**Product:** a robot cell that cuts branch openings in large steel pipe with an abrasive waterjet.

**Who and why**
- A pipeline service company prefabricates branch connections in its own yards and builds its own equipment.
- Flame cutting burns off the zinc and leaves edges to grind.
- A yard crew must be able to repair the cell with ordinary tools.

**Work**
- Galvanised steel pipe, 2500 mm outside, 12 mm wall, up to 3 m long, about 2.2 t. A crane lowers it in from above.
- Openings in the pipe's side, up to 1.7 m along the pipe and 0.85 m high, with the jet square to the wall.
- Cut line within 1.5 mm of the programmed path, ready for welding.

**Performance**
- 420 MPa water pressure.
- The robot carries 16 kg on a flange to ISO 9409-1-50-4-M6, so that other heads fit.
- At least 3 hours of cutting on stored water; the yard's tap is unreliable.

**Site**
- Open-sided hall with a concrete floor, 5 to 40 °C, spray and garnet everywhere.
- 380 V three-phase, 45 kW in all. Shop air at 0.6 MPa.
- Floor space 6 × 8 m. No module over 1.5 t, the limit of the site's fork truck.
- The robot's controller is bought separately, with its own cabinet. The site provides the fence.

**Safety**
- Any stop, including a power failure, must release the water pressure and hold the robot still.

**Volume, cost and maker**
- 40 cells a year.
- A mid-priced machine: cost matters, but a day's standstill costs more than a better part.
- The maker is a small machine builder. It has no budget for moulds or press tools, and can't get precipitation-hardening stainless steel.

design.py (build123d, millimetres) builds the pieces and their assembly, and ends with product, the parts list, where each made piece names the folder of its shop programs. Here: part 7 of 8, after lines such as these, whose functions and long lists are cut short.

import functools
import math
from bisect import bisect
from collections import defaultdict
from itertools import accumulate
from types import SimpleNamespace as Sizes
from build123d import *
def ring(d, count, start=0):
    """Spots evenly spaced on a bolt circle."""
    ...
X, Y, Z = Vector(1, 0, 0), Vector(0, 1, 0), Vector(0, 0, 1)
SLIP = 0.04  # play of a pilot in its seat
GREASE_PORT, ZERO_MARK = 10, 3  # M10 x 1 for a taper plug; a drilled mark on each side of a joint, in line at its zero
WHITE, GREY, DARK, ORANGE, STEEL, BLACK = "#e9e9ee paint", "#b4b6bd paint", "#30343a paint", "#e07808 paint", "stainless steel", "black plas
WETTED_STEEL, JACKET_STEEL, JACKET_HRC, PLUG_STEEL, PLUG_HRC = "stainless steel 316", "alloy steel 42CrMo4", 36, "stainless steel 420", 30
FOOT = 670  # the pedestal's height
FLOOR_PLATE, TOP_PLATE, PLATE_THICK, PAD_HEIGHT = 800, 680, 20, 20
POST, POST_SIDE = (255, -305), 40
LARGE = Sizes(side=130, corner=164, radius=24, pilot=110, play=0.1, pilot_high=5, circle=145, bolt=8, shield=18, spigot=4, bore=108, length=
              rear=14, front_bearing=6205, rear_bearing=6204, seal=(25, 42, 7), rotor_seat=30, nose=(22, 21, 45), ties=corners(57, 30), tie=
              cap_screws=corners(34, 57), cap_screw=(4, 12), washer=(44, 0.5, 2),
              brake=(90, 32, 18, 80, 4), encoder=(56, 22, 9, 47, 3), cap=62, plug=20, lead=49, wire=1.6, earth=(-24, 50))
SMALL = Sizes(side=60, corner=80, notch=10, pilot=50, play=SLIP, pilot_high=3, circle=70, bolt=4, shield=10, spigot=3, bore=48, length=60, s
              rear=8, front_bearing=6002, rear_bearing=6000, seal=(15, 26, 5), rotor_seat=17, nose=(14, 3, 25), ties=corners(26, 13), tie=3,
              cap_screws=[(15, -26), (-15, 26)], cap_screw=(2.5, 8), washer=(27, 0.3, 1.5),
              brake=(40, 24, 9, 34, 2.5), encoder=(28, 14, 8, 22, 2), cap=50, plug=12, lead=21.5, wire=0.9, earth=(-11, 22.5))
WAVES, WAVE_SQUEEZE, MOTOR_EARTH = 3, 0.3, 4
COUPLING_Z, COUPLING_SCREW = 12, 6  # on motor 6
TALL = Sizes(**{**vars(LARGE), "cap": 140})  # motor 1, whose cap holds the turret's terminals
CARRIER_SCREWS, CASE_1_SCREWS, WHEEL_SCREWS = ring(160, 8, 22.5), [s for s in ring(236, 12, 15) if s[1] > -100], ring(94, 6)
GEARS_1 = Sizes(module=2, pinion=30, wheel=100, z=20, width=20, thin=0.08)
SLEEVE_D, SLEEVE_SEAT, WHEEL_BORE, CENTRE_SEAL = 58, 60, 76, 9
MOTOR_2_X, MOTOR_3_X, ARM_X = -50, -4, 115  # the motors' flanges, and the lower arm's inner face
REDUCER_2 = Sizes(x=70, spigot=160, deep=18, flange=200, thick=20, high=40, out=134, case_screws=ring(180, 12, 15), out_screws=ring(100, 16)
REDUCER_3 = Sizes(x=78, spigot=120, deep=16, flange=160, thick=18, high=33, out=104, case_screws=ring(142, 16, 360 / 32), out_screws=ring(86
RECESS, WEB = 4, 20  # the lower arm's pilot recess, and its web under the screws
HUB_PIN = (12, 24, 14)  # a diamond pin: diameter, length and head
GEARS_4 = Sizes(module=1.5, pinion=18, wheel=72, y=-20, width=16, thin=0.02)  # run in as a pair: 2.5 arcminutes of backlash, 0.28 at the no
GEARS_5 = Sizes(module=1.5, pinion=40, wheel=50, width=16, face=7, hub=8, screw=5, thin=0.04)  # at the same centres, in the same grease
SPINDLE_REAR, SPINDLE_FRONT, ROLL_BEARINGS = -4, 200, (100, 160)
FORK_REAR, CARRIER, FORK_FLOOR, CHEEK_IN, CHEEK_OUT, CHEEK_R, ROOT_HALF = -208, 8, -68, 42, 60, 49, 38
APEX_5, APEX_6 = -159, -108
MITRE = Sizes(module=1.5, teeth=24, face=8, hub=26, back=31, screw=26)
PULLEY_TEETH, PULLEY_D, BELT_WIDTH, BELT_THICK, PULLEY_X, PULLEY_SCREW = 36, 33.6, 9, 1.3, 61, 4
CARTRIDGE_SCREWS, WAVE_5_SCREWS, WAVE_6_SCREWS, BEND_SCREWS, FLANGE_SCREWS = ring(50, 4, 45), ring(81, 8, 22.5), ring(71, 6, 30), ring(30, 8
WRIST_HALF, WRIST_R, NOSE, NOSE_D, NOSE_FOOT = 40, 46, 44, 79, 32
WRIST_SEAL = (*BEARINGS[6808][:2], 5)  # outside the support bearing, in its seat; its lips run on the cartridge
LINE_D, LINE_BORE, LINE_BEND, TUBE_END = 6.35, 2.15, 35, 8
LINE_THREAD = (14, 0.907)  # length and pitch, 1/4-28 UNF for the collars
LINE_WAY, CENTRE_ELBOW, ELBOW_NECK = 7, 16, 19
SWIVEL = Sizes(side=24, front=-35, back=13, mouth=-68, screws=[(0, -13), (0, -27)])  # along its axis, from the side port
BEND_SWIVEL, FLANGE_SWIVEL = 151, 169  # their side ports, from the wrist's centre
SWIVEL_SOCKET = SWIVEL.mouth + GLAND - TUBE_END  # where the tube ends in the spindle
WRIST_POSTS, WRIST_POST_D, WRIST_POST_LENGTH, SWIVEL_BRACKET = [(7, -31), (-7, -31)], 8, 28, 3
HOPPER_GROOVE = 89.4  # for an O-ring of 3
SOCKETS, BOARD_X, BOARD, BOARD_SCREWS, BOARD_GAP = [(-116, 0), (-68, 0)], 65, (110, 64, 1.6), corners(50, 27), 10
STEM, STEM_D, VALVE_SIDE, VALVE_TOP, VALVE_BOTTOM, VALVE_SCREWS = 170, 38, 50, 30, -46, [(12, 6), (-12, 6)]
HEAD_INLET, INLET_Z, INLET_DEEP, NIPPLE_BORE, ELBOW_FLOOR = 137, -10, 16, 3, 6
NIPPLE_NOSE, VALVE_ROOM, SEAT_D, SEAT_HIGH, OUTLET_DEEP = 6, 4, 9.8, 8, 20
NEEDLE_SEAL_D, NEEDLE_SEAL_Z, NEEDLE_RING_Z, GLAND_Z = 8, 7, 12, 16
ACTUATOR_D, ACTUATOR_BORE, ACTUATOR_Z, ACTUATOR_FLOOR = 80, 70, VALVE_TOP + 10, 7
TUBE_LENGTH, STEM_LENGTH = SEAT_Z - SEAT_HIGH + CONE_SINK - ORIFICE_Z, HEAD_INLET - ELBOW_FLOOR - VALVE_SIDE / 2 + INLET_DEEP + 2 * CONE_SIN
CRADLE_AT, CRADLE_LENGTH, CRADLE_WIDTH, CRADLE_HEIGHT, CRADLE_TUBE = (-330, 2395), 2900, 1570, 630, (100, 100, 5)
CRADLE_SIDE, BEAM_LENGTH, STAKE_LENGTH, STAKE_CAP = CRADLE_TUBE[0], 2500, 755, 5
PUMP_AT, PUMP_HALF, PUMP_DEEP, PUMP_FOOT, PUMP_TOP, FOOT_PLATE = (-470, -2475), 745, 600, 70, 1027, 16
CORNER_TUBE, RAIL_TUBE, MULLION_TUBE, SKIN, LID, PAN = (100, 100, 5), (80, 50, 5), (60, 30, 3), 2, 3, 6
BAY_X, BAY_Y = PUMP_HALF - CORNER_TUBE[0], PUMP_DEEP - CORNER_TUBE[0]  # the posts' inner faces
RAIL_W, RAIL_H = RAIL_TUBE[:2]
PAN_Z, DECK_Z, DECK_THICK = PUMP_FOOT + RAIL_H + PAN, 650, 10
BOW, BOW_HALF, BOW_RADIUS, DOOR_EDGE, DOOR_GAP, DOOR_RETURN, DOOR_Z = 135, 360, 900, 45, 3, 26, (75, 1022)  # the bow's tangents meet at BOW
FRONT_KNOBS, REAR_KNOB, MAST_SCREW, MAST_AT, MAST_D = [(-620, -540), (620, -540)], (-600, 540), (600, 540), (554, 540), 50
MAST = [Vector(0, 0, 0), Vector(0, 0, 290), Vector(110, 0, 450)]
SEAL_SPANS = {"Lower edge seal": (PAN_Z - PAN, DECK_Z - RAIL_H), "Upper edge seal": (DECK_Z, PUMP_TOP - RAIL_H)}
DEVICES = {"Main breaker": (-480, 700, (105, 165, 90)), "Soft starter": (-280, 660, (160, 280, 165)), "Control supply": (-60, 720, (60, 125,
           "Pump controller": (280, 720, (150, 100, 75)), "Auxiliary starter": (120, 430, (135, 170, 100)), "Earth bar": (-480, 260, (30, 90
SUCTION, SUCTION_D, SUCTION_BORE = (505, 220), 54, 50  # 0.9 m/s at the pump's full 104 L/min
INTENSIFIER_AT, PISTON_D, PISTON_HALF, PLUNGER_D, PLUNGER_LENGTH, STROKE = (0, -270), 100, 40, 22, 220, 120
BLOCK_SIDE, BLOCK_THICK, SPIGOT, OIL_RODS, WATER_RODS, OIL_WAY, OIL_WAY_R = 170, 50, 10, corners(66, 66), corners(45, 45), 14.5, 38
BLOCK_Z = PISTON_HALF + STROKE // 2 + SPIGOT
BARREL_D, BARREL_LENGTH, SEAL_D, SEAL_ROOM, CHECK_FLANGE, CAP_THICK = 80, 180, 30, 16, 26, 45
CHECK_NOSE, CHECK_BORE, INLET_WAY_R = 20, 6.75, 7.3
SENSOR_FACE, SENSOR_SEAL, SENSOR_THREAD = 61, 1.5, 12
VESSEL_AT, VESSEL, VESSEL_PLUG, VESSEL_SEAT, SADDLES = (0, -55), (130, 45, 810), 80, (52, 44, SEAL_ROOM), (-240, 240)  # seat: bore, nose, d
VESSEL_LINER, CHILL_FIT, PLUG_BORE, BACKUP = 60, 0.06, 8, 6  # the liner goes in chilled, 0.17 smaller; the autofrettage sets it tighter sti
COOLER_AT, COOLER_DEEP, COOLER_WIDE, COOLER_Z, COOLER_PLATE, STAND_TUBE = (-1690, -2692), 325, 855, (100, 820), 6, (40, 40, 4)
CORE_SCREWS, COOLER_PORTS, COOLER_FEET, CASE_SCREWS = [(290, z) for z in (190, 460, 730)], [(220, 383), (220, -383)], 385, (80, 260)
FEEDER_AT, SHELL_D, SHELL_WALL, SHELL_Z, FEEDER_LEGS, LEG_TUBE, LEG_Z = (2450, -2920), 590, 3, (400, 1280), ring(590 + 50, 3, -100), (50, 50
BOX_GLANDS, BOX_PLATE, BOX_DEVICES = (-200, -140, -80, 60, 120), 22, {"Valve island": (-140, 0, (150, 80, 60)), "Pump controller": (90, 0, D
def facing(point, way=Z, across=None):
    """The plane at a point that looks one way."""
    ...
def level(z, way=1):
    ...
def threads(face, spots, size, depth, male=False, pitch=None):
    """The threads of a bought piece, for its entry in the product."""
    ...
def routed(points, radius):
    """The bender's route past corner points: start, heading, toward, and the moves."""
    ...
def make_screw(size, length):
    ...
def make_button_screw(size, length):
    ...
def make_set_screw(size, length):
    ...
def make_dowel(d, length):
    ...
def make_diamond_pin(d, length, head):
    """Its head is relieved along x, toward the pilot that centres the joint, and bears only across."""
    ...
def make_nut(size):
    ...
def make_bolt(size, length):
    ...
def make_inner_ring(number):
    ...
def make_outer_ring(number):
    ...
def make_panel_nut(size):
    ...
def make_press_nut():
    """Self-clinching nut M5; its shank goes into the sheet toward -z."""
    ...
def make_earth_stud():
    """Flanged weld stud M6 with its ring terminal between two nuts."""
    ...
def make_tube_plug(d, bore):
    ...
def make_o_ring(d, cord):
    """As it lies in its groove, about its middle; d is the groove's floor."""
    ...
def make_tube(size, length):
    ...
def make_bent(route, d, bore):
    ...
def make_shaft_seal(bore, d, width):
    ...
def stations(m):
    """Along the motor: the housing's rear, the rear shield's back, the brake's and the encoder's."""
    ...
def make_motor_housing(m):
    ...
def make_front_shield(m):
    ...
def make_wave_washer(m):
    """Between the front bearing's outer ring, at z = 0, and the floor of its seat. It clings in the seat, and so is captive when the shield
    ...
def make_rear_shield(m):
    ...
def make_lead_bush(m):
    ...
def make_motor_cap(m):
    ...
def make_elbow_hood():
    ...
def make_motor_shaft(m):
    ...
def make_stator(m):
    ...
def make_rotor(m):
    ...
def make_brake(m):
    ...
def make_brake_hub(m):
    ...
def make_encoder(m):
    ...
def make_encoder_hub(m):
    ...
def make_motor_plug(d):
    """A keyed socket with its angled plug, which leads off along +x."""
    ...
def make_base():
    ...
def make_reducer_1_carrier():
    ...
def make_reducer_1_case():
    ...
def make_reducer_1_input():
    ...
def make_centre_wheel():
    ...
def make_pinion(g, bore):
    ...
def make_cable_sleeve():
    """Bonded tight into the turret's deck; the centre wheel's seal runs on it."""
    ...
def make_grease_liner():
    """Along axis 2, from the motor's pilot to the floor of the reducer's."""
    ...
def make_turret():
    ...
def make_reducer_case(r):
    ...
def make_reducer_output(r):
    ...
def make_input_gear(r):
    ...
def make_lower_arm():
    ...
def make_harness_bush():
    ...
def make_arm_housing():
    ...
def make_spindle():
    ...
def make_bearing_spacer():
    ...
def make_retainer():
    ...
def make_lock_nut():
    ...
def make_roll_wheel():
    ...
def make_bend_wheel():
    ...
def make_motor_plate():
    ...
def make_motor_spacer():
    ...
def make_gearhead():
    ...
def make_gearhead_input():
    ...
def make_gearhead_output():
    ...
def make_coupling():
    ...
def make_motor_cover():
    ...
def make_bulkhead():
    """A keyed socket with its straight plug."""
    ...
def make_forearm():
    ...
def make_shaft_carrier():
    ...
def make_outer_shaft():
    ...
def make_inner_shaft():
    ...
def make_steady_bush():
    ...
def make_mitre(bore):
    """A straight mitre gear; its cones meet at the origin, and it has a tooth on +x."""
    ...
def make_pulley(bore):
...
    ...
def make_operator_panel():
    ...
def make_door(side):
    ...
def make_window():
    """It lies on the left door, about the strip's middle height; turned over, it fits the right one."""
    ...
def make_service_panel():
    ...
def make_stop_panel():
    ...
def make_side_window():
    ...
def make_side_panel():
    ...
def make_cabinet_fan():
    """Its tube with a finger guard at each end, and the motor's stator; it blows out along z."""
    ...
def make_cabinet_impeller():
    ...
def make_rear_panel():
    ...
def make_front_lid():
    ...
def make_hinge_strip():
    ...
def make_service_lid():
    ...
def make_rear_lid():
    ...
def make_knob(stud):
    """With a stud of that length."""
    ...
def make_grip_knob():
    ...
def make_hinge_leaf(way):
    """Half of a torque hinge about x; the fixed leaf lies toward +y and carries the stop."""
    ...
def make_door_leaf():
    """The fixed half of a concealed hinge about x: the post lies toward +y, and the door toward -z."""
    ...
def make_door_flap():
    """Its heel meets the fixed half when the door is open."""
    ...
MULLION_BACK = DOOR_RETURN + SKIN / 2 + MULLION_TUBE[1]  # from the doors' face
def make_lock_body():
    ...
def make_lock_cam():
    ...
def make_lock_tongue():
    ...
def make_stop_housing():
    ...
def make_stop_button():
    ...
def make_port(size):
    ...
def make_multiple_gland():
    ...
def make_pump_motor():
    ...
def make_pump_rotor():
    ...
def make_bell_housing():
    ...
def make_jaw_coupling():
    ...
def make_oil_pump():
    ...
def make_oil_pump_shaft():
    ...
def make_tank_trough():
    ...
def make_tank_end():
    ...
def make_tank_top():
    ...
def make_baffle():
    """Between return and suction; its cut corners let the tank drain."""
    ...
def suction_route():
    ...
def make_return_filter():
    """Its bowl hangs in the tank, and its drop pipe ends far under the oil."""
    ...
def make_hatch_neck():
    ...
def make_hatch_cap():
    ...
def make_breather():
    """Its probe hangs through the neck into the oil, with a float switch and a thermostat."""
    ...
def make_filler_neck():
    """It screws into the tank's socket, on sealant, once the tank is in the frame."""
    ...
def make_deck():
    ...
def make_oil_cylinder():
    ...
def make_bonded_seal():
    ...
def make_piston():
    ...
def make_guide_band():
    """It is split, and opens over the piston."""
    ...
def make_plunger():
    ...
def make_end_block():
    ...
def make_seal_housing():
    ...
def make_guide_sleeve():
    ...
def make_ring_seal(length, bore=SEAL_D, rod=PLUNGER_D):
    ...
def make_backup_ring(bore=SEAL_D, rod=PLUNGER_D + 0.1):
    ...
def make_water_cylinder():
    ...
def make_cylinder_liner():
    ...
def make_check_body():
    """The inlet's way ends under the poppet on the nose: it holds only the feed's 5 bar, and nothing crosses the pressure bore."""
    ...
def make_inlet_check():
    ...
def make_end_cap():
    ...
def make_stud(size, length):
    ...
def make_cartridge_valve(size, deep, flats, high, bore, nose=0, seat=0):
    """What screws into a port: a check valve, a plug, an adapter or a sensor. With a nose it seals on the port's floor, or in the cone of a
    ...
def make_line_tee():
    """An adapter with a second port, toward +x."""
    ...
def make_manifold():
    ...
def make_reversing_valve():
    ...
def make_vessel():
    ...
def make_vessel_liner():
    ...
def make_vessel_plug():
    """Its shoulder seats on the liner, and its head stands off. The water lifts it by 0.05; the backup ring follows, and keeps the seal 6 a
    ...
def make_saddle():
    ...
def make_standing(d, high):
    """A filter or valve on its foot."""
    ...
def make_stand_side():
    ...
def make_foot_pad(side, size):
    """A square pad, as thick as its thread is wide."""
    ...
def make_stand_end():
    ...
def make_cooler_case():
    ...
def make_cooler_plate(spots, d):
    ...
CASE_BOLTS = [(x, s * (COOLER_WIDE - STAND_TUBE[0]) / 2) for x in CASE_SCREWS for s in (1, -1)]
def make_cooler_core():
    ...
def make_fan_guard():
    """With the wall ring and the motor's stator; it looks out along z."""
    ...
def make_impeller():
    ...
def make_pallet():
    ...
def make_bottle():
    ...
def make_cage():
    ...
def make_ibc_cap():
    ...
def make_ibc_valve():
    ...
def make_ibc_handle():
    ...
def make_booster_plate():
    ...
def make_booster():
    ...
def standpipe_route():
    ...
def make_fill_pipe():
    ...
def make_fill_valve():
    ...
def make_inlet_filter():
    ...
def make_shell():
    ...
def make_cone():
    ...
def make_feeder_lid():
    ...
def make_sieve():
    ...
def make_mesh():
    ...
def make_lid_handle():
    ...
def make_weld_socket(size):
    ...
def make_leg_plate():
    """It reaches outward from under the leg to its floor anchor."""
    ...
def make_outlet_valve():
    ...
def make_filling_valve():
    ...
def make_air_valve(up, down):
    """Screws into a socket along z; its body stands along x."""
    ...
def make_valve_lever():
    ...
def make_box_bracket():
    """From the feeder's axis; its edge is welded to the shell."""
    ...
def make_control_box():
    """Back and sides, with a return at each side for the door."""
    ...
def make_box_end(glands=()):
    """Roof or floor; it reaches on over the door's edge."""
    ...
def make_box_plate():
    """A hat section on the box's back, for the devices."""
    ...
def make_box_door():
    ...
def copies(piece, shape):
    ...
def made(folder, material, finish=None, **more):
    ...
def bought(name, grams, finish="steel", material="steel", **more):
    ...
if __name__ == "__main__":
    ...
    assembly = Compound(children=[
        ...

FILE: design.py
        *copies("Large front shield", make_front_shield(LARGE)),  # Large front shield
        *copies("Large rear shield", make_rear_shield(LARGE)),  # Large rear shield
        *copies("Large lead bush", make_lead_bush(LARGE)),  # Large lead bush
        *copies("Large motor cap", make_motor_cap(LARGE)),  # Large motor cap
        *copies("Tall motor cap", make_motor_cap(TALL)),  # Tall motor cap
        *copies("Large motor shaft", make_motor_shaft(LARGE)),  # Large motor shaft
        *copies("Large stator", make_stator(LARGE)),  # Large stator
        *copies("Large rotor", make_rotor(LARGE)),  # Large rotor
        *copies("Large brake", make_brake(LARGE)),  # Large brake
        *copies("Large brake hub", make_brake_hub(LARGE)),  # Large brake hub
        *copies("Large encoder", make_encoder(LARGE)),  # Large encoder
        *copies("Large encoder hub", make_encoder_hub(LARGE)),  # Large encoder hub
        *copies("Large shaft seal", make_shaft_seal(*LARGE.seal)),  # Large shaft seal
        *copies("Large wave washer", make_wave_washer(LARGE)),  # Large wave washer
        *copies("Large motor plug", make_motor_plug(LARGE.plug)),  # Large motor plug
        *copies("Motor earth screw", make_cartridge_valve(MOTOR_EARTH, 6, 7, MOTOR_EARTH, 0)),  # Motor earth screw
        *copies("Small motor housing", make_motor_housing(SMALL)),  # Small motor housing
        *copies("Small front shield", make_front_shield(SMALL)),  # Small front shield
        *copies("Small rear shield", make_rear_shield(SMALL)),  # Small rear shield
        *copies("Small lead bush", make_lead_bush(SMALL)),  # Small lead bush
        *copies("Small motor cap", make_motor_cap(SMALL)),  # Small motor cap
        *copies("Small motor shaft", make_motor_shaft(SMALL)),  # Small motor shaft
        *copies("Small stator", make_stator(SMALL)),  # Small stator
        *copies("Small rotor", make_rotor(SMALL)),  # Small rotor
        *copies("Small brake", make_brake(SMALL)),  # Small brake
        *copies("Small brake hub", make_brake_hub(SMALL)),  # Small brake hub
        *copies("Small encoder", make_encoder(SMALL)),  # Small encoder
        *copies("Small encoder hub", make_encoder_hub(SMALL)),  # Small encoder hub
        *copies("Small shaft seal", make_shaft_seal(*SMALL.seal)),  # Small shaft seal
        *copies("Small wave washer", make_wave_washer(SMALL)),  # Small wave washer
        *copies("Small motor plug", make_motor_plug(SMALL.plug)),  # Small motor plug
        *copies("Base", make_base()),  # Base
        *copies("Turret", make_turret()),  # Turret
        *copies("Reducer 1 case", make_reducer_1_case()),  # Reducer 1 case
        *copies("Reducer 1 carrier", make_reducer_1_carrier()),  # Reducer 1 carrier
        *copies("Reducer 1 input", make_reducer_1_input()),  # Reducer 1 input
        *copies("Centre wheel", make_centre_wheel()),  # Centre wheel
        *copies("Turret pinion", make_pinion(GEARS_1, LARGE.nose[0])),  # Turret pinion
        *copies("Cable sleeve", make_cable_sleeve()),  # Cable sleeve
        *copies("Centre seal", make_shaft_seal(SLEEVE_D, WHEEL_BORE, CENTRE_SEAL)),  # Centre seal
        *copies("Grease liner", make_grease_liner()),  # Grease liner
        *copies("Grease plug", make_set_screw(GREASE_PORT, 8)),  # Grease plug
        *copies("Reducer 2 case", make_reducer_case(REDUCER_2)),  # Reducer 2 case
        *copies("Reducer 2 output", make_reducer_output(REDUCER_2)),  # Reducer 2 output
        *copies("Reducer 2 input gear", make_input_gear(REDUCER_2)),  # Reducer 2 input gear
        *copies("Reducer 3 case", make_reducer_case(REDUCER_3)),  # Reducer 3 case
        *copies("Reducer 3 output", make_reducer_output(REDUCER_3)),  # Reducer 3 output
        *copies("Reducer 3 input gear", make_input_gear(REDUCER_3)),  # Reducer 3 input gear
        *copies("Lower arm", make_lower_arm()),  # Lower arm
        *copies("Harness bush", make_harness_bush()),  # Harness bush
        *copies("Arm housing", make_arm_housing()),  # Arm housing
        *copies("Spindle", make_spindle()),  # Spindle
        *copies("Bearing spacer", make_bearing_spacer()),  # Bearing spacer
        *copies("Retainer", make_retainer()),  # Retainer
        *copies("Spindle seal", make_shaft_seal(70, 85, 7)),  # Spindle seal
        *copies("Lock nut", make_lock_nut()),  # Lock nut
        *copies("Roll wheel", make_roll_wheel()),  # Roll wheel
        *copies("Roll pinion", make_pinion(GEARS_4, 12)),  # Roll pinion
        *copies("Bend wheel", make_bend_wheel()),  # Bend wheel
        *copies("Bend pinion", make_pinion(GEARS_5, SMALL.nose[0])),  # Bend pinion
        *copies("Motor plate", make_motor_plate()),  # Motor plate
        *copies("Motor spacer", make_motor_spacer()),  # Motor spacer
        *copies("Gearhead case", make_gearhead()),  # Gearhead case
        *copies("Gearhead input", make_gearhead_input()),  # Gearhead input
        *copies("Gearhead output", make_gearhead_output()),  # Gearhead output
        *copies("Coupling", make_coupling()),  # Coupling
        *copies("Motor cover", make_motor_cover()),  # Motor cover
        *copies("Elbow hood", make_elbow_hood()),  # Elbow hood
        *copies("Harness socket", make_bulkhead()),  # Harness socket
        *copies("Forearm", make_forearm()),  # Forearm
        *copies("Shaft carrier", make_shaft_carrier()),  # Shaft carrier
        *copies("Outer shaft", make_outer_shaft()),  # Outer shaft
        *copies("Inner shaft", make_inner_shaft()),  # Inner shaft
        *copies("Steady bush", make_steady_bush()),  # Steady bush
        *copies("Mitre gear", make_mitre(10)),  # Mitre gear
        *copies("Hollow mitre gear", make_mitre(17)),  # Hollow mitre gear
        *copies("Pulley", make_pulley(10)),  # Pulley
        *copies("Bend belt", make_belt(APEX_5)),  # Bend belt
        *copies("Flange belt", make_belt(APEX_6)),  # Flange belt
        *copies("Belt tensioner", make_idler()),  # Belt tensioner
        *copies("Cartridge", make_cartridge()),  # Cartridge
        *copies("Cross shaft", make_cross_shaft()),  # Cross shaft
        *copies("Fork", make_fork()),  # Fork
        *copies("Cheek cover", make_cheek_cover()),  # Cheek cover
        *copies("Swivel cover", make_swivel_cover()),  # Swivel cover
        *copies("Wrist body", make_wrist_body()),  # Wrist body
        *copies("Wrist seal", make_shaft_seal(*WRIST_SEAL)),  # Wrist seal
        *copies("Bend reducer case", make_wave_5_case()),  # Bend reducer case
        *copies("Bend reducer output", make_wave_5_output()),  # Bend reducer output
        *copies("Bend wave generator", make_wave_5_generator()),  # Bend wave generator
        *copies("Flange reducer case", make_wave_6_case()),  # Flange reducer case
        *copies("Flange reducer output", make_wave_6_output()),  # Flange reducer output
        *copies("Flange wave generator", make_wave_6_generator()),  # Flange wave generator
        *copies("Tool flange", make_tool_flange()),  # Tool flange
        *copies("Line post", make_tube((POST_SIDE, POST_SIDE, 3), POST_TOP - FOOT)),  # Line post
        *copies("Post arm", make_post_arm()),  # Post arm
        *copies("Plug plate", make_plug_plate()),  # Plug plate
        *copies("Encoder board", make_encoder_board()),  # Encoder board
        *copies("Board post", make_board_post()),  # Board post
        *copies("Base coil", make_bent(base_coil_route(2), LINE_D, LINE_BORE)),  # Base coil
        *copies("Middle base coil", make_bent(base_coil_route(1), LINE_D, LINE_BORE)),  # Middle base coil
        *copies("Lower base coil", make_bent(base_coil_route(0), LINE_D, LINE_BORE)),  # Lower base coil
        *copies("Arm coil", make_bent(arm_coil_route(), LINE_D, LINE_BORE)),  # Arm coil
        *copies("Riser", make_bent(riser_route(), LINE_D, LINE_BORE)),  # Riser
        *copies("Top tube", make_bent(top_tube_route(), LINE_D, LINE_BORE)),  # Top tube
        *copies("Roll coil", make_bent(roll_coil_route(), LINE_D, LINE_BORE)),  # Roll coil
        *copies("Forearm tube", make_bent(forearm_tube_route(), LINE_D, LINE_BORE)),  # Forearm tube
        *copies("Bend tube", make_bent(axle_tube_route(BEND_SWIVEL), LINE_D, LINE_BORE)),  # Bend tube
        *copies("Flange tube", make_bent(axle_tube_route(FLANGE_SWIVEL), LINE_D, LINE_BORE)),  # Flange tube
        *copies("Head tube", make_bent(head_tube_route(), LINE_D, LINE_BORE)),  # Head tube
        *copies("Swivel bracket", make_swivel_bracket()),  # Swivel bracket
        *copies("Swivel guard", make_swivel_guard()),  # Swivel guard
        *copies("Swivel body", make_swivel_body()),  # Swivel body
        *copies("Swivel spindle", make_swivel_spindle()),  # Swivel spindle
        *copies("Centre elbow", make_centre_elbow()),  # Centre elbow
        *copies("Line elbow", make_fitting(Y)),  # Line elbow
        *copies("Line coupling", make_fitting(-X)),  # Line coupling
        *copies("Turret bracket", make_turret_bracket()),  # Turret bracket
        *copies("Rail", make_rail()),  # Rail
        *copies("Standoff", make_standoff()),  # Standoff
        *copies("Hub cover", make_hub_cover()),  # Hub cover
        *copies("Drum", make_drum()),  # Drum
        *copies("Bar foot", make_bar_foot()),  # Bar foot
        *copies("Top bar", make_top_bar()),  # Top bar
        *copies("Bar end", make_bar_end()),  # Bar end
        *copies("Hopper bracket", make_hopper_bracket()),  # Hopper bracket
        *copies("Forearm bracket", make_forearm_bracket()),  # Forearm bracket
        *copies("Wrist post", make_wrist_post()),  # Wrist post
        *copies("Hose clip", make_hose_clip()),  # Hose clip
        *copies("Hopper base", make_hopper_base()),  # Hopper base
        *copies("Hopper O-ring", make_o_ring(HOPPER_GROOVE, 3)),  # Hopper O-ring
        *copies("Hopper tube", make_hopper_tube()),  # Hopper tube
        *copies("Hopper cap", make_hopper_cap()),  # Hopper cap
        *copies("Hopper inlet", make_hopper_inlet()),  # Hopper inlet
        *copies("Metering valve", make_metering_valve()),  # Metering valve
        *copies("Head bracket", make_head_bracket()),  # Head bracket
        *copies("Valve body", make_valve_body()),  # Valve body
        *copies("Valve seat", make_valve_seat()),  # Valve seat

        *copies("Needle", make_needle()),  # Needle
        *copies("Needle seal", make_needle_seal()),  # Needle seal
        *copies("Needle backup ring", make_needle_ring()),  # Needle backup ring
        *copies("Needle gland", make_needle_gland()),  # Needle gland
        *copies("Valve actuator", make_actuator()),  # Valve actuator
        *copies("Actuator piston", make_actuator_piston()),  # Actuator piston
        *copies("Delivery tube", make_delivery_tube()),  # Delivery tube
        *copies("Face seal", make_face_seal()),  # Face seal
        *copies("Inlet stem", make_inlet_stem()),  # Inlet stem
        *copies("Head elbow", make_head_elbow()),  # Head elbow
        *copies("Head body", make_head_body()),  # Head body
        *copies("Orifice", make_orifice()),  # Orifice
        *copies("Mixing insert", make_mixer()),  # Mixing insert
        *copies("Focusing tube", make_focusing_tube()),  # Focusing tube
        *copies("Collet", make_collet()),  # Collet
        *copies("Nozzle nut", make_nozzle_nut()),  # Nozzle nut
        *copies("Garnet inlet", make_garnet_inlet()),  # Garnet inlet
        *copies("Splash guard", make_splash_guard()),  # Splash guard
        *copies("Sill", make_mitred(CRADLE_TUBE, CRADLE_LENGTH)),  # Sill
        *copies("Cross sill", make_mitred(CRADLE_TUBE, CRADLE_WIDTH)),  # Cross sill
        *copies("Cradle leg", make_tube(CRADLE_TUBE, CRADLE_HEIGHT - 2 * CRADLE_SIDE)),  # Cradle leg
        *copies("Beam", make_tube(CRADLE_TUBE, BEAM_LENGTH)),  # Beam
        *copies("Top rail", make_tube(CRADLE_TUBE, CRADLE_LENGTH - 2 * CRADLE_SIDE)),  # Top rail
        *copies("Stake", make_tube(CRADLE_TUBE, STAKE_LENGTH)),  # Stake
        *copies("Stake cap", make_stake_cap()),  # Stake cap
        *copies("Chock", make_chock()),  # Chock
        *copies("Pipe", make_pipe()),  # Pipe
        *copies("Corner post", make_corner_post()),  # Corner post
        *copies("Foot plate", make_foot_plate()),  # Foot plate
        *copies("Pump foot", make_levelling_foot(16, 80, 95)),  # Pump foot
        *copies("Side rail", make_side_rail()),  # Side rail
        *copies("Long rail", make_long_rail()),  # Long rail
        *copies("Lid rail", make_lid_rail()),  # Lid rail
        *copies("Floor pan", make_floor_pan()),  # Floor pan
        *copies("Motor beam", make_motor_beam()),  # Motor beam
        *copies("Partition", make_partition()),  # Partition
        *copies("Lower edge seal", make_edge_seal(*SEAL_SPANS["Lower edge seal"])),  # Lower edge seal
        *copies("Upper edge seal", make_edge_seal(*SEAL_SPANS["Upper edge seal"])),  # Upper edge seal
        *copies("Mullion", make_tube(MULLION_TUBE, PUMP_TOP - PAN_Z)),  # Mullion
        *copies("Mullion tie", make_tube(MULLION_TUBE, PUMP_DEEP + BOW - MULLION_BACK - BAY_Y - RAIL_W)),  # Mullion tie
        *copies("Pump motor", make_pump_motor()),  # Pump motor
        *copies("Pump motor rotor", make_pump_rotor()),  # Pump motor rotor
        *copies("Jaw coupling", make_jaw_coupling()),  # Jaw coupling
        *copies("Bell housing", make_bell_housing()),  # Bell housing
        *copies("Oil pump", make_oil_pump()),  # Oil pump
        *copies("Oil pump shaft", make_oil_pump_shaft()),  # Oil pump shaft
        *copies("Tank trough", make_tank_trough()),  # Tank trough
        *copies("Tank end", make_tank_end()),  # Tank end
        *copies("Tank top", make_tank_top()),  # Tank top
        *copies("Tank baffle", make_baffle()),  # Tank baffle
        *copies("Suction pipe", make_bent(suction_route(), SUCTION_D, SUCTION_BORE)),  # Suction pipe
        *copies("Return filter", make_return_filter()),  # Return filter
        *copies("Hatch neck", make_hatch_neck()),  # Hatch neck
        *copies("Hatch cap", make_hatch_cap()),  # Hatch cap
        *copies("Drain plug", make_cartridge_valve(20, 14, 27, 9, 0)),  # Drain plug
        *copies("Large port", make_port(32)),  # Large port
        *copies("Small port", make_port(20)),  # Small port
        *copies("Mains gland", make_port(40)),  # Mains gland
        *copies("Multiple gland", make_multiple_gland()),  # Multiple gland
        *copies("Deck", make_deck()),  # Deck
        *copies("Oil cylinder", make_oil_cylinder()),  # Oil cylinder
        *copies("Piston", make_piston()),  # Piston
        *copies("Piston seal", make_o_ring(PISTON_D - 11.1, 6.3)),  # Piston seal
        *copies("Guide band", make_guide_band()),  # Guide band
        *copies("Plunger", make_plunger()),  # Plunger
        *copies("End block", make_end_block()),  # End block
        *copies("Spigot O-ring", make_o_ring(PISTON_D - SLIP - 4.6, 3)),  # Spigot O-ring
        *copies("Seal housing", make_seal_housing()),  # Seal housing
        *copies("Housing O-ring", make_o_ring(50 - SLIP - 4.6, 3)),  # Housing O-ring
        *copies("Guide sleeve", make_guide_sleeve()),  # Guide sleeve
        *copies("Rod seal", make_ring_seal(10)),  # Rod seal
        *copies("Stroke sensor", make_cartridge_valve(12, SENSOR_THREAD, 17, 42, 0)),  # Stroke sensor
        *copies("Bonded seal", make_bonded_seal()),  # Bonded seal
        *copies("Oil tie rod", make_stud(16, 2 * (BLOCK_Z + BLOCK_THICK + 20))),  # Oil tie rod
        *copies("Water tie rod", make_stud(20, 300)),  # Water tie rod
        *copies("Water cylinder", make_water_cylinder()),  # Water cylinder
        *copies("Cylinder liner", make_cylinder_liner()),  # Cylinder liner
        *copies("Pressure seal", make_ring_seal(SEAL_ROOM - BACKUP)),  # Pressure seal
        *copies("Backup ring", make_backup_ring()),  # Backup ring
        *copies("Check body", make_check_body()),  # Check body
        *copies("End cap", make_end_cap()),  # End cap
        *copies("Outlet check valve", make_cartridge_valve(20, 23, 30, 36, 4, 7, CHECK_BORE)),  # Outlet check valve
        *copies("Inlet check valve", make_inlet_check()),  # Inlet check valve
        *copies("Feed adapter", make_cartridge_valve(14, 15, 22, 40, 5, 7)),  # Feed adapter
        *copies("Manifold", make_manifold()),  # Manifold
        *copies("Port O-ring", make_o_ring(18.2, 2.8)),  # Port O-ring
        *copies("Port plug", make_cartridge_valve(16, 11, 22, 8, 0)),  # Port plug
        *copies("Hose adapter", make_cartridge_valve(27, 15, 32, 40, 19)),  # Hose adapter
        *copies("Reversing valve", make_reversing_valve()),  # Reversing valve
        *copies("Attenuator", make_vessel()),  # Attenuator
        *copies("Attenuator liner", make_vessel_liner()),  # Attenuator liner
        *copies("Attenuator plug", make_vessel_plug()),  # Attenuator plug
        *copies("Plug seal", make_ring_seal(10, *VESSEL_SEAT[:2])),  # Plug seal
        *copies("Plug backup ring", make_backup_ring(VESSEL_SEAT[0], VESSEL_SEAT[1] + SLIP)),  # Plug backup ring
        *copies("Line adapter", make_cartridge_valve(20, 23, 27, 22, 4, 7, PLUG_BORE)),  # Line adapter
        *copies("Line tee", make_line_tee()),  # Line tee
        *copies("Saddle clamp", make_saddle()),  # Saddle clamp
        *copies("Water filter", make_standing(110, 270)),  # Water filter
        *copies("Feed switch", make_standing(40, 90)),  # Feed switch
        *copies("Bleed valve", make_standing(70, 160)),  # Bleed valve
        *copies("Main breaker", make_breaker()),  # Main breaker
        *copies("Isolator handle", make_isolator()),  # Isolator handle
        *copies("Operator panel", make_operator_panel()),  # Operator panel
        *copies("Soft starter", make_device(DEVICES["Soft starter"][2])),  # Soft starter
        *copies("Control supply", make_device(DEVICES["Control supply"][2])),  # Control supply
        *copies("Safety relay", make_device(DEVICES["Safety relay"][2])),  # Safety relay
        *copies("Pump controller", make_device(DEVICES["Pump controller"][2])),  # Pump controller
        *copies("Auxiliary starter", make_device(DEVICES["Auxiliary starter"][2])),  # Auxiliary starter
        *copies("Earth bar", make_device(DEVICES["Earth bar"][2])),  # Earth bar
        *copies("Service panel", make_service_panel()),  # Service panel
        *copies("Stop panel", make_stop_panel()),  # Stop panel
        *copies("Side panel", make_side_panel()),  # Side panel
        *copies("Cabinet fan", make_cabinet_fan()),  # Cabinet fan
        *copies("Cabinet impeller", make_cabinet_impeller()),  # Cabinet impeller
        *copies("Rear panel", make_rear_panel()),  # Rear panel
        *copies("Side window", make_side_window()),  # Side window
        *copies("Stop housing", make_stop_housing()),  # Stop housing
        *copies("Stop button", make_stop_button()),  # Stop button
        *copies("Left door", make_door(-1)),  # Left door
        *copies("Right door", make_door(1)),  # Right door
        *copies("Window", make_window()),  # Window
        *copies("Lock body", make_lock_body()),  # Lock body
        *copies("Lock cam", make_lock_cam()),  # Lock cam
        *copies("Lock tongue", make_lock_tongue()),  # Lock tongue
        *copies("Hinge leaf", make_hinge_leaf(1)),  # Hinge leaf
        *copies("Hinge flap", make_hinge_leaf(-1)),  # Hinge flap
        *copies("Door leaf", make_door_leaf()),  # Door leaf
        *copies("Door flap", make_door_flap()),  # Door flap
        *copies("Rear lid", make_rear_lid()),  # Rear lid
        *copies("Service lid", make_service_lid()),  # Service lid
        *copies("Hinge strip", make_hinge_strip()),  # Hinge strip
        *copies("Front lid", make_front_lid()),  # Front lid
        *copies("Mast", make_bent(routed(MAST, 200), MAST_D, MAST_D - 6)),  # Mast
        *copies("Mast plug", make_tube_plug(MAST_D, MAST_D - 6)),  # Mast plug
        *copies("Cable bush", make_cable_bush()),  # Cable bush
        *copies("Press nut M5", make_press_nut()),  # Press nut M5
        *copies("Grip knob", make_grip_knob()),  # Grip knob
        *copies("Clamping knob", make_knob(8)),  # Clamping knob
        *copies("Earth stud", make_earth_stud()),  # Earth stud
        *copies("Earth screw", make_cartridge_valve(6, 8, 12, 8, 0)),  # Earth screw
        *copies("Filler neck", make_filler_neck()),  # Filler neck
        *copies("Filler breather", make_breather()),  # Filler breather
        *copies("Stand side", make_stand_side()),  # Stand side
        *copies("Stand end", make_stand_end()),  # Stand end
        *copies("Stand pad", make_foot_pad(24, 10)),  # Stand pad
        *copies("Stand upright", make_tube(STAND_TUBE, COOLER_Z[1] - COOLER_Z[0])),  # Stand upright
        *copies("Cooler foot", make_levelling_foot(10, 100, 85)),  # Cooler foot
        *copies("Cooler case", make_cooler_case()),  # Cooler case
        *copies("Cooler bottom", make_cooler_plate(CASE_BOLTS, 5)),  # Cooler bottom
        *copies("Cooler top", make_cooler_plate(COOLER_PORTS, 42)),  # Cooler top
        *copies("Cooler core", make_cooler_core()),  # Cooler core
        *copies("Fan guard", make_fan_guard()),  # Fan guard
        *copies("Impeller", make_impeller()),  # Impeller
        *copies("Pallet", make_pallet()),  # Pallet
        *copies("Bottle", make_bottle()),  # Bottle
        *copies("Cage", make_cage()),  # Cage
        *copies("Filler cap", make_ibc_cap()),  # Filler cap
        *copies("Drain valve", make_ibc_valve()),  # Drain valve
        *copies("Drain handle", make_ibc_handle()),  # Drain handle
        *copies("Booster plate", make_booster_plate()),  # Booster plate
        *copies("Booster pump", make_booster()),  # Booster pump
        *copies("Standpipe", make_bent(standpipe_route(), 25, 21)),  # Standpipe
        *copies("Fill pipe", make_fill_pipe()),  # Fill pipe
        *copies("Fill valve", make_fill_valve()),  # Fill valve
        *copies("Inlet filter", make_inlet_filter()),  # Inlet filter
        *copies("Feeder shell", make_shell()),  # Feeder shell
        *copies("Cone", make_cone()),  # Cone
        *copies("Outlet valve", make_outlet_valve()),  # Outlet valve
        *copies("Filling valve", make_filling_valve()),  # Filling valve
        *copies("Feeder leg", make_tube(LEG_TUBE, LEG_Z[1] - LEG_Z[0])),  # Feeder leg
        *copies("Leg plate", make_leg_plate()),  # Leg plate
        *copies("Weld socket", make_weld_socket(20)),  # Weld socket
        *copies("Large weld socket", make_weld_socket(32)),  # Large weld socket
        *copies("Relief valve", make_air_valve((30, 36), (36, 70))),  # Relief valve
        *copies("Relief lever", make_valve_lever()),  # Relief lever
        *copies("Air regulator", make_air_valve((44, 80), (72, 50))),  # Air regulator
        *copies("Valve island", make_device(BOX_DEVICES["Valve island"][2])),  # Valve island
        *copies("Control box", make_control_box()),  # Control box
        *copies("Box bracket", make_box_bracket()),  # Box bracket
        *copies("Box roof", make_box_end()),  # Box roof
        *copies("Box floor", make_box_end(BOX_GLANDS)),  # Box floor
        *copies("Box plate", make_box_plate()),  # Box plate
        *copies("Box door", make_box_door()),  # Box door
        *copies("Sieve", make_sieve()),  # Sieve
        *copies("Sieve mesh", make_mesh()),  # Sieve mesh
        *copies("Feeder lid", make_feeder_lid()),  # Feeder lid
        *copies("Lid handle", make_lid_handle()),  # Lid handle
        *copies("Bearing 608 inner ring", make_inner_ring(608)),  # Bearing 608 inner ring
        *copies("Bearing 608 outer ring", make_outer_ring(608)),  # Bearing 608 outer ring
        *copies("Bearing 6000 inner ring", make_inner_ring(6000)),  # Bearing 6000 inner ring
        *copies("Bearing 6000 outer ring", make_outer_ring(6000)),  # Bearing 6000 outer ring
        *copies("Bearing 6002 inner ring", make_inner_ring(6002)),  # Bearing 6002 inner ring
        *copies("Bearing 6002 outer ring", make_outer_ring(6002)),  # Bearing 6002 outer ring
        *copies("Bearing 6012 inner ring", make_inner_ring(6012)),  # Bearing 6012 inner ring
        *copies("Bearing 6012 outer ring", make_outer_ring(6012)),  # Bearing 6012 outer ring
        *copies("Bearing 6204 inner ring", make_inner_ring(6204)),  # Bearing 6204 inner ring
        *copies("Bearing 6204 outer ring", make_outer_ring(6204)),  # Bearing 6204 outer ring
        *copies("Bearing 6205 inner ring", make_inner_ring(6205)),  # Bearing 6205 inner ring
        *copies("Bearing 6205 outer ring", make_outer_ring(6205)),  # Bearing 6205 outer ring
        *copies("Bearing 6808 inner ring", make_inner_ring(6808)),  # Bearing 6808 inner ring
        *copies("Bearing 6808 outer ring", make_outer_ring(6808)),  # Bearing 6808 outer ring
        *copies("Bearing 6900 inner ring", make_inner_ring(6900)),  # Bearing 6900 inner ring
        *copies("Bearing 6900 outer ring", make_outer_ring(6900)),  # Bearing 6900 outer ring
        *copies("Bearing 6903 inner ring", make_inner_ring(6903)),  # Bearing 6903 inner ring
        *copies("Bearing 6903 outer ring", make_outer_ring(6903)),  # Bearing 6903 outer ring
        *copies("Bolt M16x40", make_bolt(16, 40)),  # Bolt M16x40
        *copies("Button screw M4x8", make_button_screw(4, 8)),  # Button screw M4x8
        *copies("Button screw M5x8", make_button_screw(5, 8)),  # Button screw M5x8
        *copies("Button screw M5x12", make_button_screw(5, 12)),  # Button screw M5x12
        *copies("Button screw M6x12", make_button_screw(6, 12)),  # Button screw M6x12
        *copies("Dowel 4x12", make_dowel(4, 12)),  # Dowel 4x12
        *copies("Dowel 6x16", make_dowel(6, 16)),  # Dowel 6x16
        *copies("Dowel 10x32", make_dowel(10, 32)),  # Dowel 10x32
        *copies("Diamond pin 12x24", make_diamond_pin(*HUB_PIN)),  # Diamond pin 12x24
        *copies("Nut M10", make_nut(10)),  # Nut M10
        *copies("Nut M16", make_nut(16)),  # Nut M16
        *copies("Nut M20", make_nut(20)),  # Nut M20
        *copies("Panel nut M20", make_panel_nut(20)),  # Panel nut M20
        *copies("Panel nut M22", make_panel_nut(22)),  # Panel nut M22
        *copies("Panel nut M32", make_panel_nut(32)),  # Panel nut M32
        *copies("Panel nut M40", make_panel_nut(40)),  # Panel nut M40
        *copies("Screw M2x20", make_screw(2, 20)),  # Screw M2x20
        *copies("Screw M2.5x8", make_screw(2.5, 8)),  # Screw M2.5x8
        *copies("Screw M2.5x30", make_screw(2.5, 30)),  # Screw M2.5x30
        *copies("Screw M3x6", make_screw(3, 6)),  # Screw M3x6
        *copies("Screw M3x16", make_screw(3, 16)),  # Screw M3x16
        *copies("Screw M3x30", make_screw(3, 30)),  # Screw M3x30
        *copies("Screw M4x12", make_screw(4, 12)),  # Screw M4x12
        *copies("Screw M4x16", make_screw(4, 16)),  # Screw M4x16
        *copies("Screw M4x30", make_screw(4, 30)),  # Screw M4x30
        *copies("Screw M4x45", make_screw(4, 45)),  # Screw M4x45
        *copies("Screw M5x12", make_screw(5, 12)),  # Screw M5x12
        *copies("Screw M5x16", make_screw(5, 16)),  # Screw M5x16
        *copies("Screw M5x25", make_screw(5, 25)),  # Screw M5x25
        *copies("Screw M5x45", make_screw(5, 45)),  # Screw M5x45
        *copies("Screw M6x16", make_screw(6, 16)),  # Screw M6x16
        *copies("Screw M6x25", make_screw(6, 25)),  # Screw M6x25
        *copies("Screw M6x30", make_screw(6, 30)),  # Screw M6x30
        *copies("Screw M6x65", make_screw(6, 65)),  # Screw M6x65
        *copies("Screw M6x80", make_screw(6, 80)),  # Screw M6x80
        *copies("Screw M8x20", make_screw(8, 20)),  # Screw M8x20
        *copies("Screw M8x35", make_screw(8, 35)),  # Screw M8x35
        *copies("Screw M8x40", make_screw(8, 40)),  # Screw M8x40
        *copies("Screw M8x120", make_screw(8, 120)),  # Screw M8x120
        *copies("Screw M10x35", make_screw(10, 35)),  # Screw M10x35
        *copies("Screw M10x60", make_screw(10, 60)),  # Screw M10x60
        *copies("Screw M10x90", make_screw(10, 90)),  # Screw M10x90
        *copies("Screw M10x160", make_screw(10, 160)),  # Screw M10x160
        *copies("Screw M12x25", make_screw(12, 25)),  # Screw M12x25
        *copies("Screw M16x55", make_screw(16, 55)),  # Screw M16x55
        *copies("Set screw M3x10", make_set_screw(3, 10)),  # Set screw M3x10
        *copies("Set screw M4x5", make_set_screw(4, 5)),  # Set screw M4x5
    ])

    pieces = {
        "Floor plate": made("floor_plate", "mild steel S235", WHITE),
        "Column": made("column", "mild steel S235", WHITE),
        "Gusset": made("gusset", "mild steel S235", WHITE),
        "Top plate": made("top_plate", "mild steel S235", WHITE),
        "Coil rest": made("coil_rest", "mild steel S235", WHITE),
        "Anchor": bought("bonded floor anchor M20 with levelling pad", 450, "zinc steel", threads=threads(level(PAD_HEIGHT + PLATE_THICK + 28), [(0, 0)], 20, 40, True)),
        "Eye bolt": bought("eye bolt DIN 580 M16", 280, "zinc steel", threads=threads(level(0), [(0, 0)], 16, 20, True)),
        "Large motor housing": made("large_motor_housing", "aluminium 6063-T6", WHITE),
        "Large front shield": made("large_front_shield", "aluminium 6061-T6", WHITE),
        "Large rear shield": made("large_rear_shield", "aluminium 6061-T6", WHITE),
        "Large lead bush": bought("insulating bush 4.5 x 14", 0.1, "white plastic", "PA6"),
        "Large motor cap": made("large_motor_cap", "PA12", WHITE),
        "Tall motor cap": made("tall_motor_cap", "PA12", WHITE),
        "Large motor shaft": made("large_motor_shaft", "alloy steel 42CrMo4", "steel"),
        "Large stator": bought("frameless servo motor 108 x 100, 400 V 2.2 kW, 10.5 N m at 2000 rpm, 3000 rpm at most", 4900, "copper"),
        "Large rotor": bought("frameless servo motor 108 x 100, 400 V 2.2 kW, 10.5 N m at 2000 rpm, 3000 rpm at most", 1610),
        "Large brake": bought("spring-applied brake 24 V 18 W, 18 N m", 1150, "blackened steel", threads=threads(level(stations(LARGE)[2], -1), ring(LARGE.encoder[3], 2, 90), 3, 10)),
        "Large brake hub": bought("spring-applied brake 24 V 18 W, 18 N m", 110),
        "Large encoder": bought("multiturn absolute encoder 56 mm, 23 bit, 5 V, with backup input", 90, BLACK, "aluminium"),
        "Large encoder hub": bought("multiturn absolute encoder 56 mm, 23 bit, 5 V, with backup input", 25),
        "Large shaft seal": bought("double-lip shaft seal 25 x 42 x 7", 12, "black rubber", "rubber NBR"),
        "Large wave washer": bought("wave spring washer 44 x 52 x 0.5, clinging in the bore, for bearing 6205, 3.5 high when free, 150 N at 2", 2.2, "blackened steel", "spring steel", flexible=True),
        "Large motor plug": bought("M23 hybrid socket with angled plug, keyed, leading earth pin bonded to its shell, 630 V 20 A", 140, "nickel", "zinc"),
        "Motor earth screw": bought("earth screw M4 x 6 with ring terminal and toothed washer", 2, "copper", threads=threads(level(0), [(0, 0)], MOTOR_EARTH, 6, True)),
        "Small motor housing": made("small_motor_housing", "aluminium 6063-T6", "aluminium"),
        "Small front shield": made("small_front_shield", "aluminium 6061-T6", "aluminium"),
        "Small rear shield": made("small_rear_shield", "aluminium 6061-T6", "aluminium"),
        "Small lead bush": bought("insulating bush 2.9 x 8", 0.03, "white plastic", "PA6"),
        "Small motor cap": made("small_motor_cap", "PA12", BLACK),
        "Small motor shaft": made("small_motor_shaft", "alloy steel 42CrMo4", "steel"),
        "Small stator": bought("frameless servo motor 48 x 36, 400 V 0.4 kW, 1.27 N m at 3000 rpm, 5000 rpm at most", 400, "copper"),
        "Small rotor": bought("frameless servo motor 48 x 36, 400 V 0.4 kW, 1.27 N m at 3000 rpm, 5000 rpm at most", 85),
        "Small brake": bought("spring-applied brake 24 V 7 W, 1.3 N m", 190, "blackened steel", threads=threads(level(stations(SMALL)[2], -1), ring(SMALL.encoder[3], 2, 90), 2, 10)),
        "Small brake hub": bought("spring-applied brake 24 V 7 W, 1.3 N m", 20),
        "Small encoder": bought("multiturn absolute encoder 28 mm, 17 bit, 5 V, with backup input", 20, BLACK, "aluminium"),
        "Small encoder hub": bought("multiturn absolute encoder 28 mm, 17 bit, 5 V, with backup input", 7),
        "Small shaft seal": bought("double-lip shaft seal 15 x 26 x 5", 4, "black rubber", "rubber NBR"),
        "Small wave washer": bought("wave spring washer 27 x 32 x 0.3, clinging in the bore, for bearing 6002, 2.5 high when free, 55 N at 1.5", 0.5, "blackened steel", "spring steel", flexible=True),
        "Small motor plug": bought("M12 hybrid socket with angled plug, keyed, leading earth pin bonded to its shell, 630 V 8 A", 35, "nickel", "zinc"),
        "Base": made("base", "cast iron", WHITE),
        "Turret": made("turret", "cast iron", WHITE),
        "Reducer 1 case": bought("hollow cycloidal reducer RV-100C, 36:1, 980 N m", 6800, "blackened steel"),
        "Reducer 1 carrier": bought("hollow cycloidal reducer RV-100C, 36:1, 980 N m", 7000, threads=threads(level(0, -1), CARRIER_SCREWS, 10, 20)),
        "Reducer 1 input": bought("hollow cycloidal reducer RV-100C, 36:1, 980 N m", 1100, threads=threads(level(60), WHEEL_SCREWS, 6, 12)),
        "Centre wheel": made("centre_wheel", "alloy steel 42CrMo4", "steel"),
        "Turret pinion": made("turret_pinion", "alloy steel 42CrMo4", "steel"),
        "Cable sleeve": made("cable_sleeve", "stainless steel 304", STEEL),
        "Centre seal": bought("double-lip shaft seal 58 x 76 x 9", 28, "black rubber", "rubber NBR"),
        "Grease liner": made("grease_liner", "PA12", BLACK),
        "Grease plug": bought("taper plug DIN 906 M10 x 1", 4, "zinc steel", threads=threads(level(0), [(0, 0)], GREASE_PORT, 8, True, 1)),
        "Reducer 2 case": bought("cycloidal reducer RV-100N, 121:1, 1000 N m", 4300, "blackened steel"),
        "Reducer 2 output": bought("cycloidal reducer RV-100N, 121:1, 1000 N m", 7400, threads=threads(level(ARM_X + RECESS - REDUCER_2.x), REDUCER_2.out_screws, 10, 20)),
        "Reducer 2 input gear": bought("cycloidal reducer RV-100N, 121:1, 1000 N m", 500),
        "Reducer 3 case": bought("cycloidal reducer RV-42N, 121:1, 412 N m", 2300, "blackened steel"),
        "Reducer 3 output": bought("cycloidal reducer RV-42N, 121:1, 412 N m", 3700, threads=threads(level(ARM_X + RECESS - REDUCER_3.x), REDUCER_3.out_screws, 10, 20)),
        "Reducer 3 input gear": bought("cycloidal reducer RV-42N, 121:1, 412 N m", 370),
        "Lower arm": made("lower_arm", "aluminium A356", WHITE),
        "Harness bush": bought("cable grommet for hole 44", 12, "black rubber", "rubber EPDM"),
        "Arm housing": made("arm_housing", "aluminium A356", WHITE),
        "Spindle": made("spindle", "alloy steel 42CrMo4", "steel", threads=threads(level(ROLL_BEARINGS[0] - 2), [(0, 0)], 60, 12, True, 1.5)),
        "Bearing spacer": made("bearing_spacer", "steel C45", "steel"),
        "Retainer": made("retainer", "aluminium 6061-T6", WHITE),
        "Spindle seal": bought("double-lip shaft seal 70 x 85 x 7", 25, "black rubber", "rubber NBR"),
        "Lock nut": bought("self-locking bearing nut M60 x 1.5", 160, threads=threads(level(0), [(0, 0)], 60, 11, pitch=1.5)),
        "Roll wheel": made("roll_wheel", "alloy steel 42CrMo4", "steel"),
        "Roll pinion": made("roll_pinion", "alloy steel 42CrMo4", "steel"),
        "Bend wheel": bought("spur gear module 1.5, 50 teeth, bore 17, hardened and ground", 260, threads=threads(facing((15, 0, GEARS_5.screw), X), [(0, 0)], 4, 6.5)),
        "Bend pinion": bought("spur gear module 1.5, 40 teeth, bore 14, hardened and ground", 370),
        "Motor plate": made("motor_plate", "aluminium 6061-T6", WHITE),
        "Motor spacer": made("motor_spacer", "aluminium 6061-T6", "aluminium"),
        "Gearhead case": bought("planetary gearbox 60 mm, 15:1, 40 N m", 600, "blackened steel", threads=threads(level(0, -1), ring(SMALL.circle, 4, 45), 4, 12)),
        "Gearhead input": bought("planetary gearbox 60 mm, 15:1, 40 N m", 65),
        "Gearhead output": bought("planetary gearbox 60 mm, 15:1, 40 N m", 230),
        "Coupling": bought("plug-in shaft coupling 14 to 10 D", 90, threads=threads(facing((13, 0, COUPLING_SCREW), X), [(0, 0)], 4, 6)),
        "Motor cover": made("motor_cover", "PA12", WHITE),
        "Elbow hood": made("elbow_hood", "PA12", WHITE),
        "Harness socket": bought("M40 hybrid socket with plug, keyed, 630 V 16 A", 260, "nickel", "zinc", threads=threads(level(0), [(0, 0)], 32, 17, True, 1.5)),
        "Forearm": made("forearm", "aluminium A356", WHITE),
        "Shaft carrier": made("shaft_carrier", "aluminium 6061-T6", WHITE),
        "Outer shaft": made("outer_shaft", "alloy steel 42CrMo4", "steel"),
        "Inner shaft": made("inner_shaft", "hardened shaft steel", "steel"),
        "Steady bush": bought("plain bush 10 x 12 x 10, bronze lined with PTFE", 3, "bronze", "phosphor bronze"),
        "Mitre gear": bought("mitre gear module 1.5, 24 teeth, bore 10, hardened", 75, threads=threads(facing((MITRE.hub / 2, 0, MITRE.screw), X), [(0, 0)], 4, 8)),
        "Hollow mitre gear": bought("mitre gear module 1.5, 24 teeth, bore 17, hardened", 55, threads=threads(facing((MITRE.hub / 2, 0, MITRE.screw), X), [(0, 0)], 4, 4.5)),
        "Pulley": bought("pulley HTD 3M, 36 teeth, bore 10", 36, "aluminium", "aluminium", threads=threads(facing((13, 0, PULLEY_SCREW), X), [(0, 0)], 4, 8)),
        "Bend belt": bought("toothed belt HTD 432-3M-9", 10, "black rubber", "rubber"),
        "Flange belt": bought("toothed belt HTD 330-3M-9", 8, "black rubber", "rubber"),
        "Belt tensioner": bought("eccentric belt tensioner 20 x 11, on ball bearings", 25),
        "Cartridge": made("cartridge", "stainless steel 304", STEEL),
        "Cross shaft": made("cross_shaft", "alloy steel 42CrMo4", "steel"),
        "Fork": made("fork", "aluminium 6061-T6", WHITE),
        "Cheek cover": made("cheek_cover", "PA12", WHITE),
        "Swivel cover": made("swivel_cover", "PA12", WHITE),
        "Wrist body": made("wrist_body", "aluminium 6061-T6", WHITE),
        "Wrist seal": bought("double-lip shaft seal 40 x 52 x 5, with stainless spring", 10, "black rubber", "rubber NBR"),
        "Bend reducer case": bought("strain wave reducer size 20, 50:1, with crossed roller bearing and hollow input shaft", 400, threads=threads(level(CHEEK_OUT), WRIST_POSTS, 4, 16)),
        "Bend reducer output": bought("strain wave reducer size 20, 50:1, with crossed roller bearing and hollow input shaft", 200, threads=threads(level(WRIST_HALF - 2, -1), BEND_SCREWS, 5, 9.5)),
        "Bend wave generator": bought("strain wave reducer size 20, 50:1, with crossed roller bearing and hollow input shaft", 85),
        "Flange reducer case": bought("strain wave reducer size 17, 50:1, with crossed roller bearing and hollow input shaft", 420),
        "Flange reducer output": bought("strain wave reducer size 17, 50:1, with crossed roller bearing and hollow input shaft", 330, threads=threads(level(73), FLANGE_SCREWS, 4, 8.5)),
        "Flange wave generator": bought("strain wave reducer size 17, 50:1, with crossed roller bearing and hollow input shaft", 100),
        "Tool flange": made("tool_flange", "stainless steel 304", STEEL),
        "Line post": made("line_post", "mild steel S235", WHITE),
        "Post arm": made("post_arm", "mild steel S235", WHITE),
        "Plug plate": made("plug_plate", "aluminium 5052-H32", WHITE),
        "Encoder board": made("encoder_board", "FR4", "green plastic"),
        "Board post": bought("hexagon spacer M3 x 10, male and female", 2, "brass", "brass", threads=threads(level(0), [(0, 0)], 3, 4, True) + threads(level(BOARD_GAP), [(0, 0)], 3, 7)),
        "Base coil": made("base_coil", "stainless steel 316", "#22252b paint"),
        "Middle base coil": made("middle_base_coil", "stainless steel 316", "#22252b paint"),
        "Lower base coil": made("lower_base_coil", "stainless steel 316", "#22252b paint"),
        "Arm coil": made("arm_coil", "stainless steel 316", STEEL),
        "Riser": made("riser", "stainless steel 316", STEEL),
        "Top tube": made("top_tube", "stainless steel 316", STEEL),
        "Roll coil": made("roll_coil", "stainless steel 316", STEEL),
        "Forearm tube": made("forearm_tube", "stainless steel 316", STEEL),

        "Bend tube": made("bend_tube", "stainless steel 316", STEEL),
        "Flange tube": made("flange_tube", "stainless steel 316", STEEL),
        "Head tube": made("head_tube", "stainless steel 316", STEEL),
        "Swivel bracket": made("swivel_bracket", "stainless steel 304", STEEL),
        "Swivel guard": made("swivel_guard", "PA12", GREY),
        "Swivel body": bought("high-pressure swivel, 90 degrees, 1/4 in, 420 MPa, with collars and collet glands", 220, STEEL, "stainless steel 316", threads=collars(X) + [t for face in SWIVEL_SIDES for t in threads(face, SWIVEL.screws, 4, 7)]),
        "Swivel spindle": bought("high-pressure swivel, 90 degrees, 1/4 in, 420 MPa, with collars and collet glands", 60, STEEL, "stainless steel 316", threads=threads(level(SWIVEL_SOCKET - LINE_THREAD[0], -1), [(0, 0)], LINE_D, LINE_THREAD[0], pitch=LINE_THREAD[1])),
        "Centre elbow": bought("miniature high-pressure elbow with round shank, coned ports 1/4-28, 420 MPa", 70, STEEL, "stainless steel 316", threads=collars(X) + threads(level(ELBOW_NECK), [(0, 0)], LINE_D, ELBOW_NECK - TUBE_END, pitch=LINE_THREAD[1])),
        "Line elbow": bought("high-pressure elbow 1/4 in, 420 MPa, with collars and anti-vibration collet glands", 180, STEEL, "stainless steel 316", threads=collars(X, Y)),
        "Line coupling": bought("high-pressure coupling 1/4 in, 420 MPa, with collars and anti-vibration collet glands", 180, STEEL, "stainless steel 316", threads=collars(X, -X)),
        "Turret bracket": made("turret_bracket", "stainless steel 304", STEEL),
        "Rail": made("rail", "stainless steel 304", STEEL),
        "Standoff": made("standoff", "aluminium 6061-T6", "aluminium"),
        "Hub cover": made("hub_cover", "aluminium 5052-H32", WHITE),
        "Drum": made("drum", "PA12", GREY),
        "Bar foot": made("bar_foot", "aluminium 6061-T6", "aluminium"),
        "Top bar": made("top_bar", "aluminium 6061-T6", "aluminium"),
        "Bar end": made("bar_end", "aluminium 6061-T6", "aluminium"),
        "Hopper bracket": made("hopper_bracket", "stainless steel 304", STEEL),
        "Forearm bracket": made("forearm_bracket", "stainless steel 304", STEEL),
        "Wrist post": made("wrist_post", "aluminium 6061-T6", "aluminium"),
        "Hose clip": bought("rubber-lined P-clip DIN 3016, 20", 14, "zinc steel"),
        "Hopper base": made("hopper_base", "aluminium 6061-T6", "aluminium", threads=threads(level(0, -1), [(0, 0)], 20, 14, pitch=1.5)),
        "Hopper O-ring": bought("O-ring 89 x 3", 3, "black rubber", "rubber NBR"),
        "Hopper tube": made("hopper_tube", "aluminium 6063-T6", WHITE),
        "Hopper cap": made("hopper_cap", "acetal (POM)", BLACK),
        "Hopper inlet": bought("garnet inlet with level sensor, 24 V, M20 x 1.5", 90, "grey plastic", "PA6", threads=threads(level(0), [(0, 0)], 20, 14, True, 1.5)),
        "Metering valve": bought("garnet metering valve with air pilot, 24 V 2 W, M20 x 1.5", 260, BLACK, "aluminium", threads=threads(level(0), [(0, 0)], 20, 12, True, 1.5)),
        "Head bracket": made("head_bracket", "aluminium 6061-T6", "aluminium"),
        "Valve body": made("valve_body", WETTED_STEEL, STEEL, threads=threads(level(VALVE_TOP), [(0, 0)], 16, VALVE_TOP - GLAND_Z - 3, pitch=1.5) + threads(level(VALVE_BOTTOM, -1), [(0, 0)], 16, OUTLET_DEEP - 3, pitch=1.5)
                           + threads(INLET_FLOOR.offset(INLET_DEEP), [(0, 0)], 14, INLET_DEEP - 3, pitch=1.5)),
        "Valve seat": made("valve_seat", "stainless steel 420", STEEL),
        "Needle": bought("valve needle 2 x 55, pointed, hardened and lapped", 1.3, STEEL, "stainless steel 420"),
        "Needle seal": bought("high-pressure needle seal 2 x 8 x 5", 1, "white plastic", "TPU"),
        "Needle backup ring": made("needle_backup_ring", "phosphor bronze", "bronze"),
        "Needle gland": made("needle_gland", PLUG_STEEL, STEEL, threads=threads(level(VALVE_TOP - 1), [(0, 0)], 16, VALVE_TOP - GLAND_Z - 4.5, True, 1.5) + threads(level(ACTUATOR_Z + ACTUATOR_FLOOR), [(0, 0)], 20, ACTUATOR_FLOOR - 1.5, True, 1)),
        "Valve actuator": bought("air cylinder 70 x 1.5, 0.6 MPa, closed by a spring of 1800 N", 400, "#2222b0 paint", "aluminium", threads=threads(level(ACTUATOR_Z, -1), [(0, 0)], 20, ACTUATOR_FLOOR + 1, pitch=1)),
        "Actuator piston": bought("air cylinder 70 x 1.5, 0.6 MPa, closed by a spring of 1800 N", 130, "aluminium", "aluminium"),
        "Delivery tube": made("delivery_tube", WETTED_STEEL, STEEL, threads=[t for z in (22, TUBE_LENGTH - NIPPLE_NOSE) for t in threads(level(z), [(0, 0)], 16, 22 - NIPPLE_NOSE, True, 1.5)]),
        "Face seal": bought("high-pressure face seal 3.2 x 5 x 2.3, 420 MPa", 0.03, "white plastic", "TPU"),
        "Inlet stem": made("inlet_stem", WETTED_STEEL, STEEL, threads=[t for z in (19, STEM_LENGTH - NIPPLE_NOSE) for t in threads(level(z), [(0, 0)], 14, 19 - NIPPLE_NOSE, True, 1.5)]),
        "Head elbow": bought("high-pressure swivel elbow M14 x 1.5 to 1/4 in, 420 MPa, with collar and anti-vibration collet gland", 180, STEEL, "stainless steel 316", threads=collars(X) + threads(facing(Y * (ELBOW_FLOOR + INLET_DEEP), Y), [(0, 0)], 14, INLET_DEEP - 0.5, pitch=1.5)),
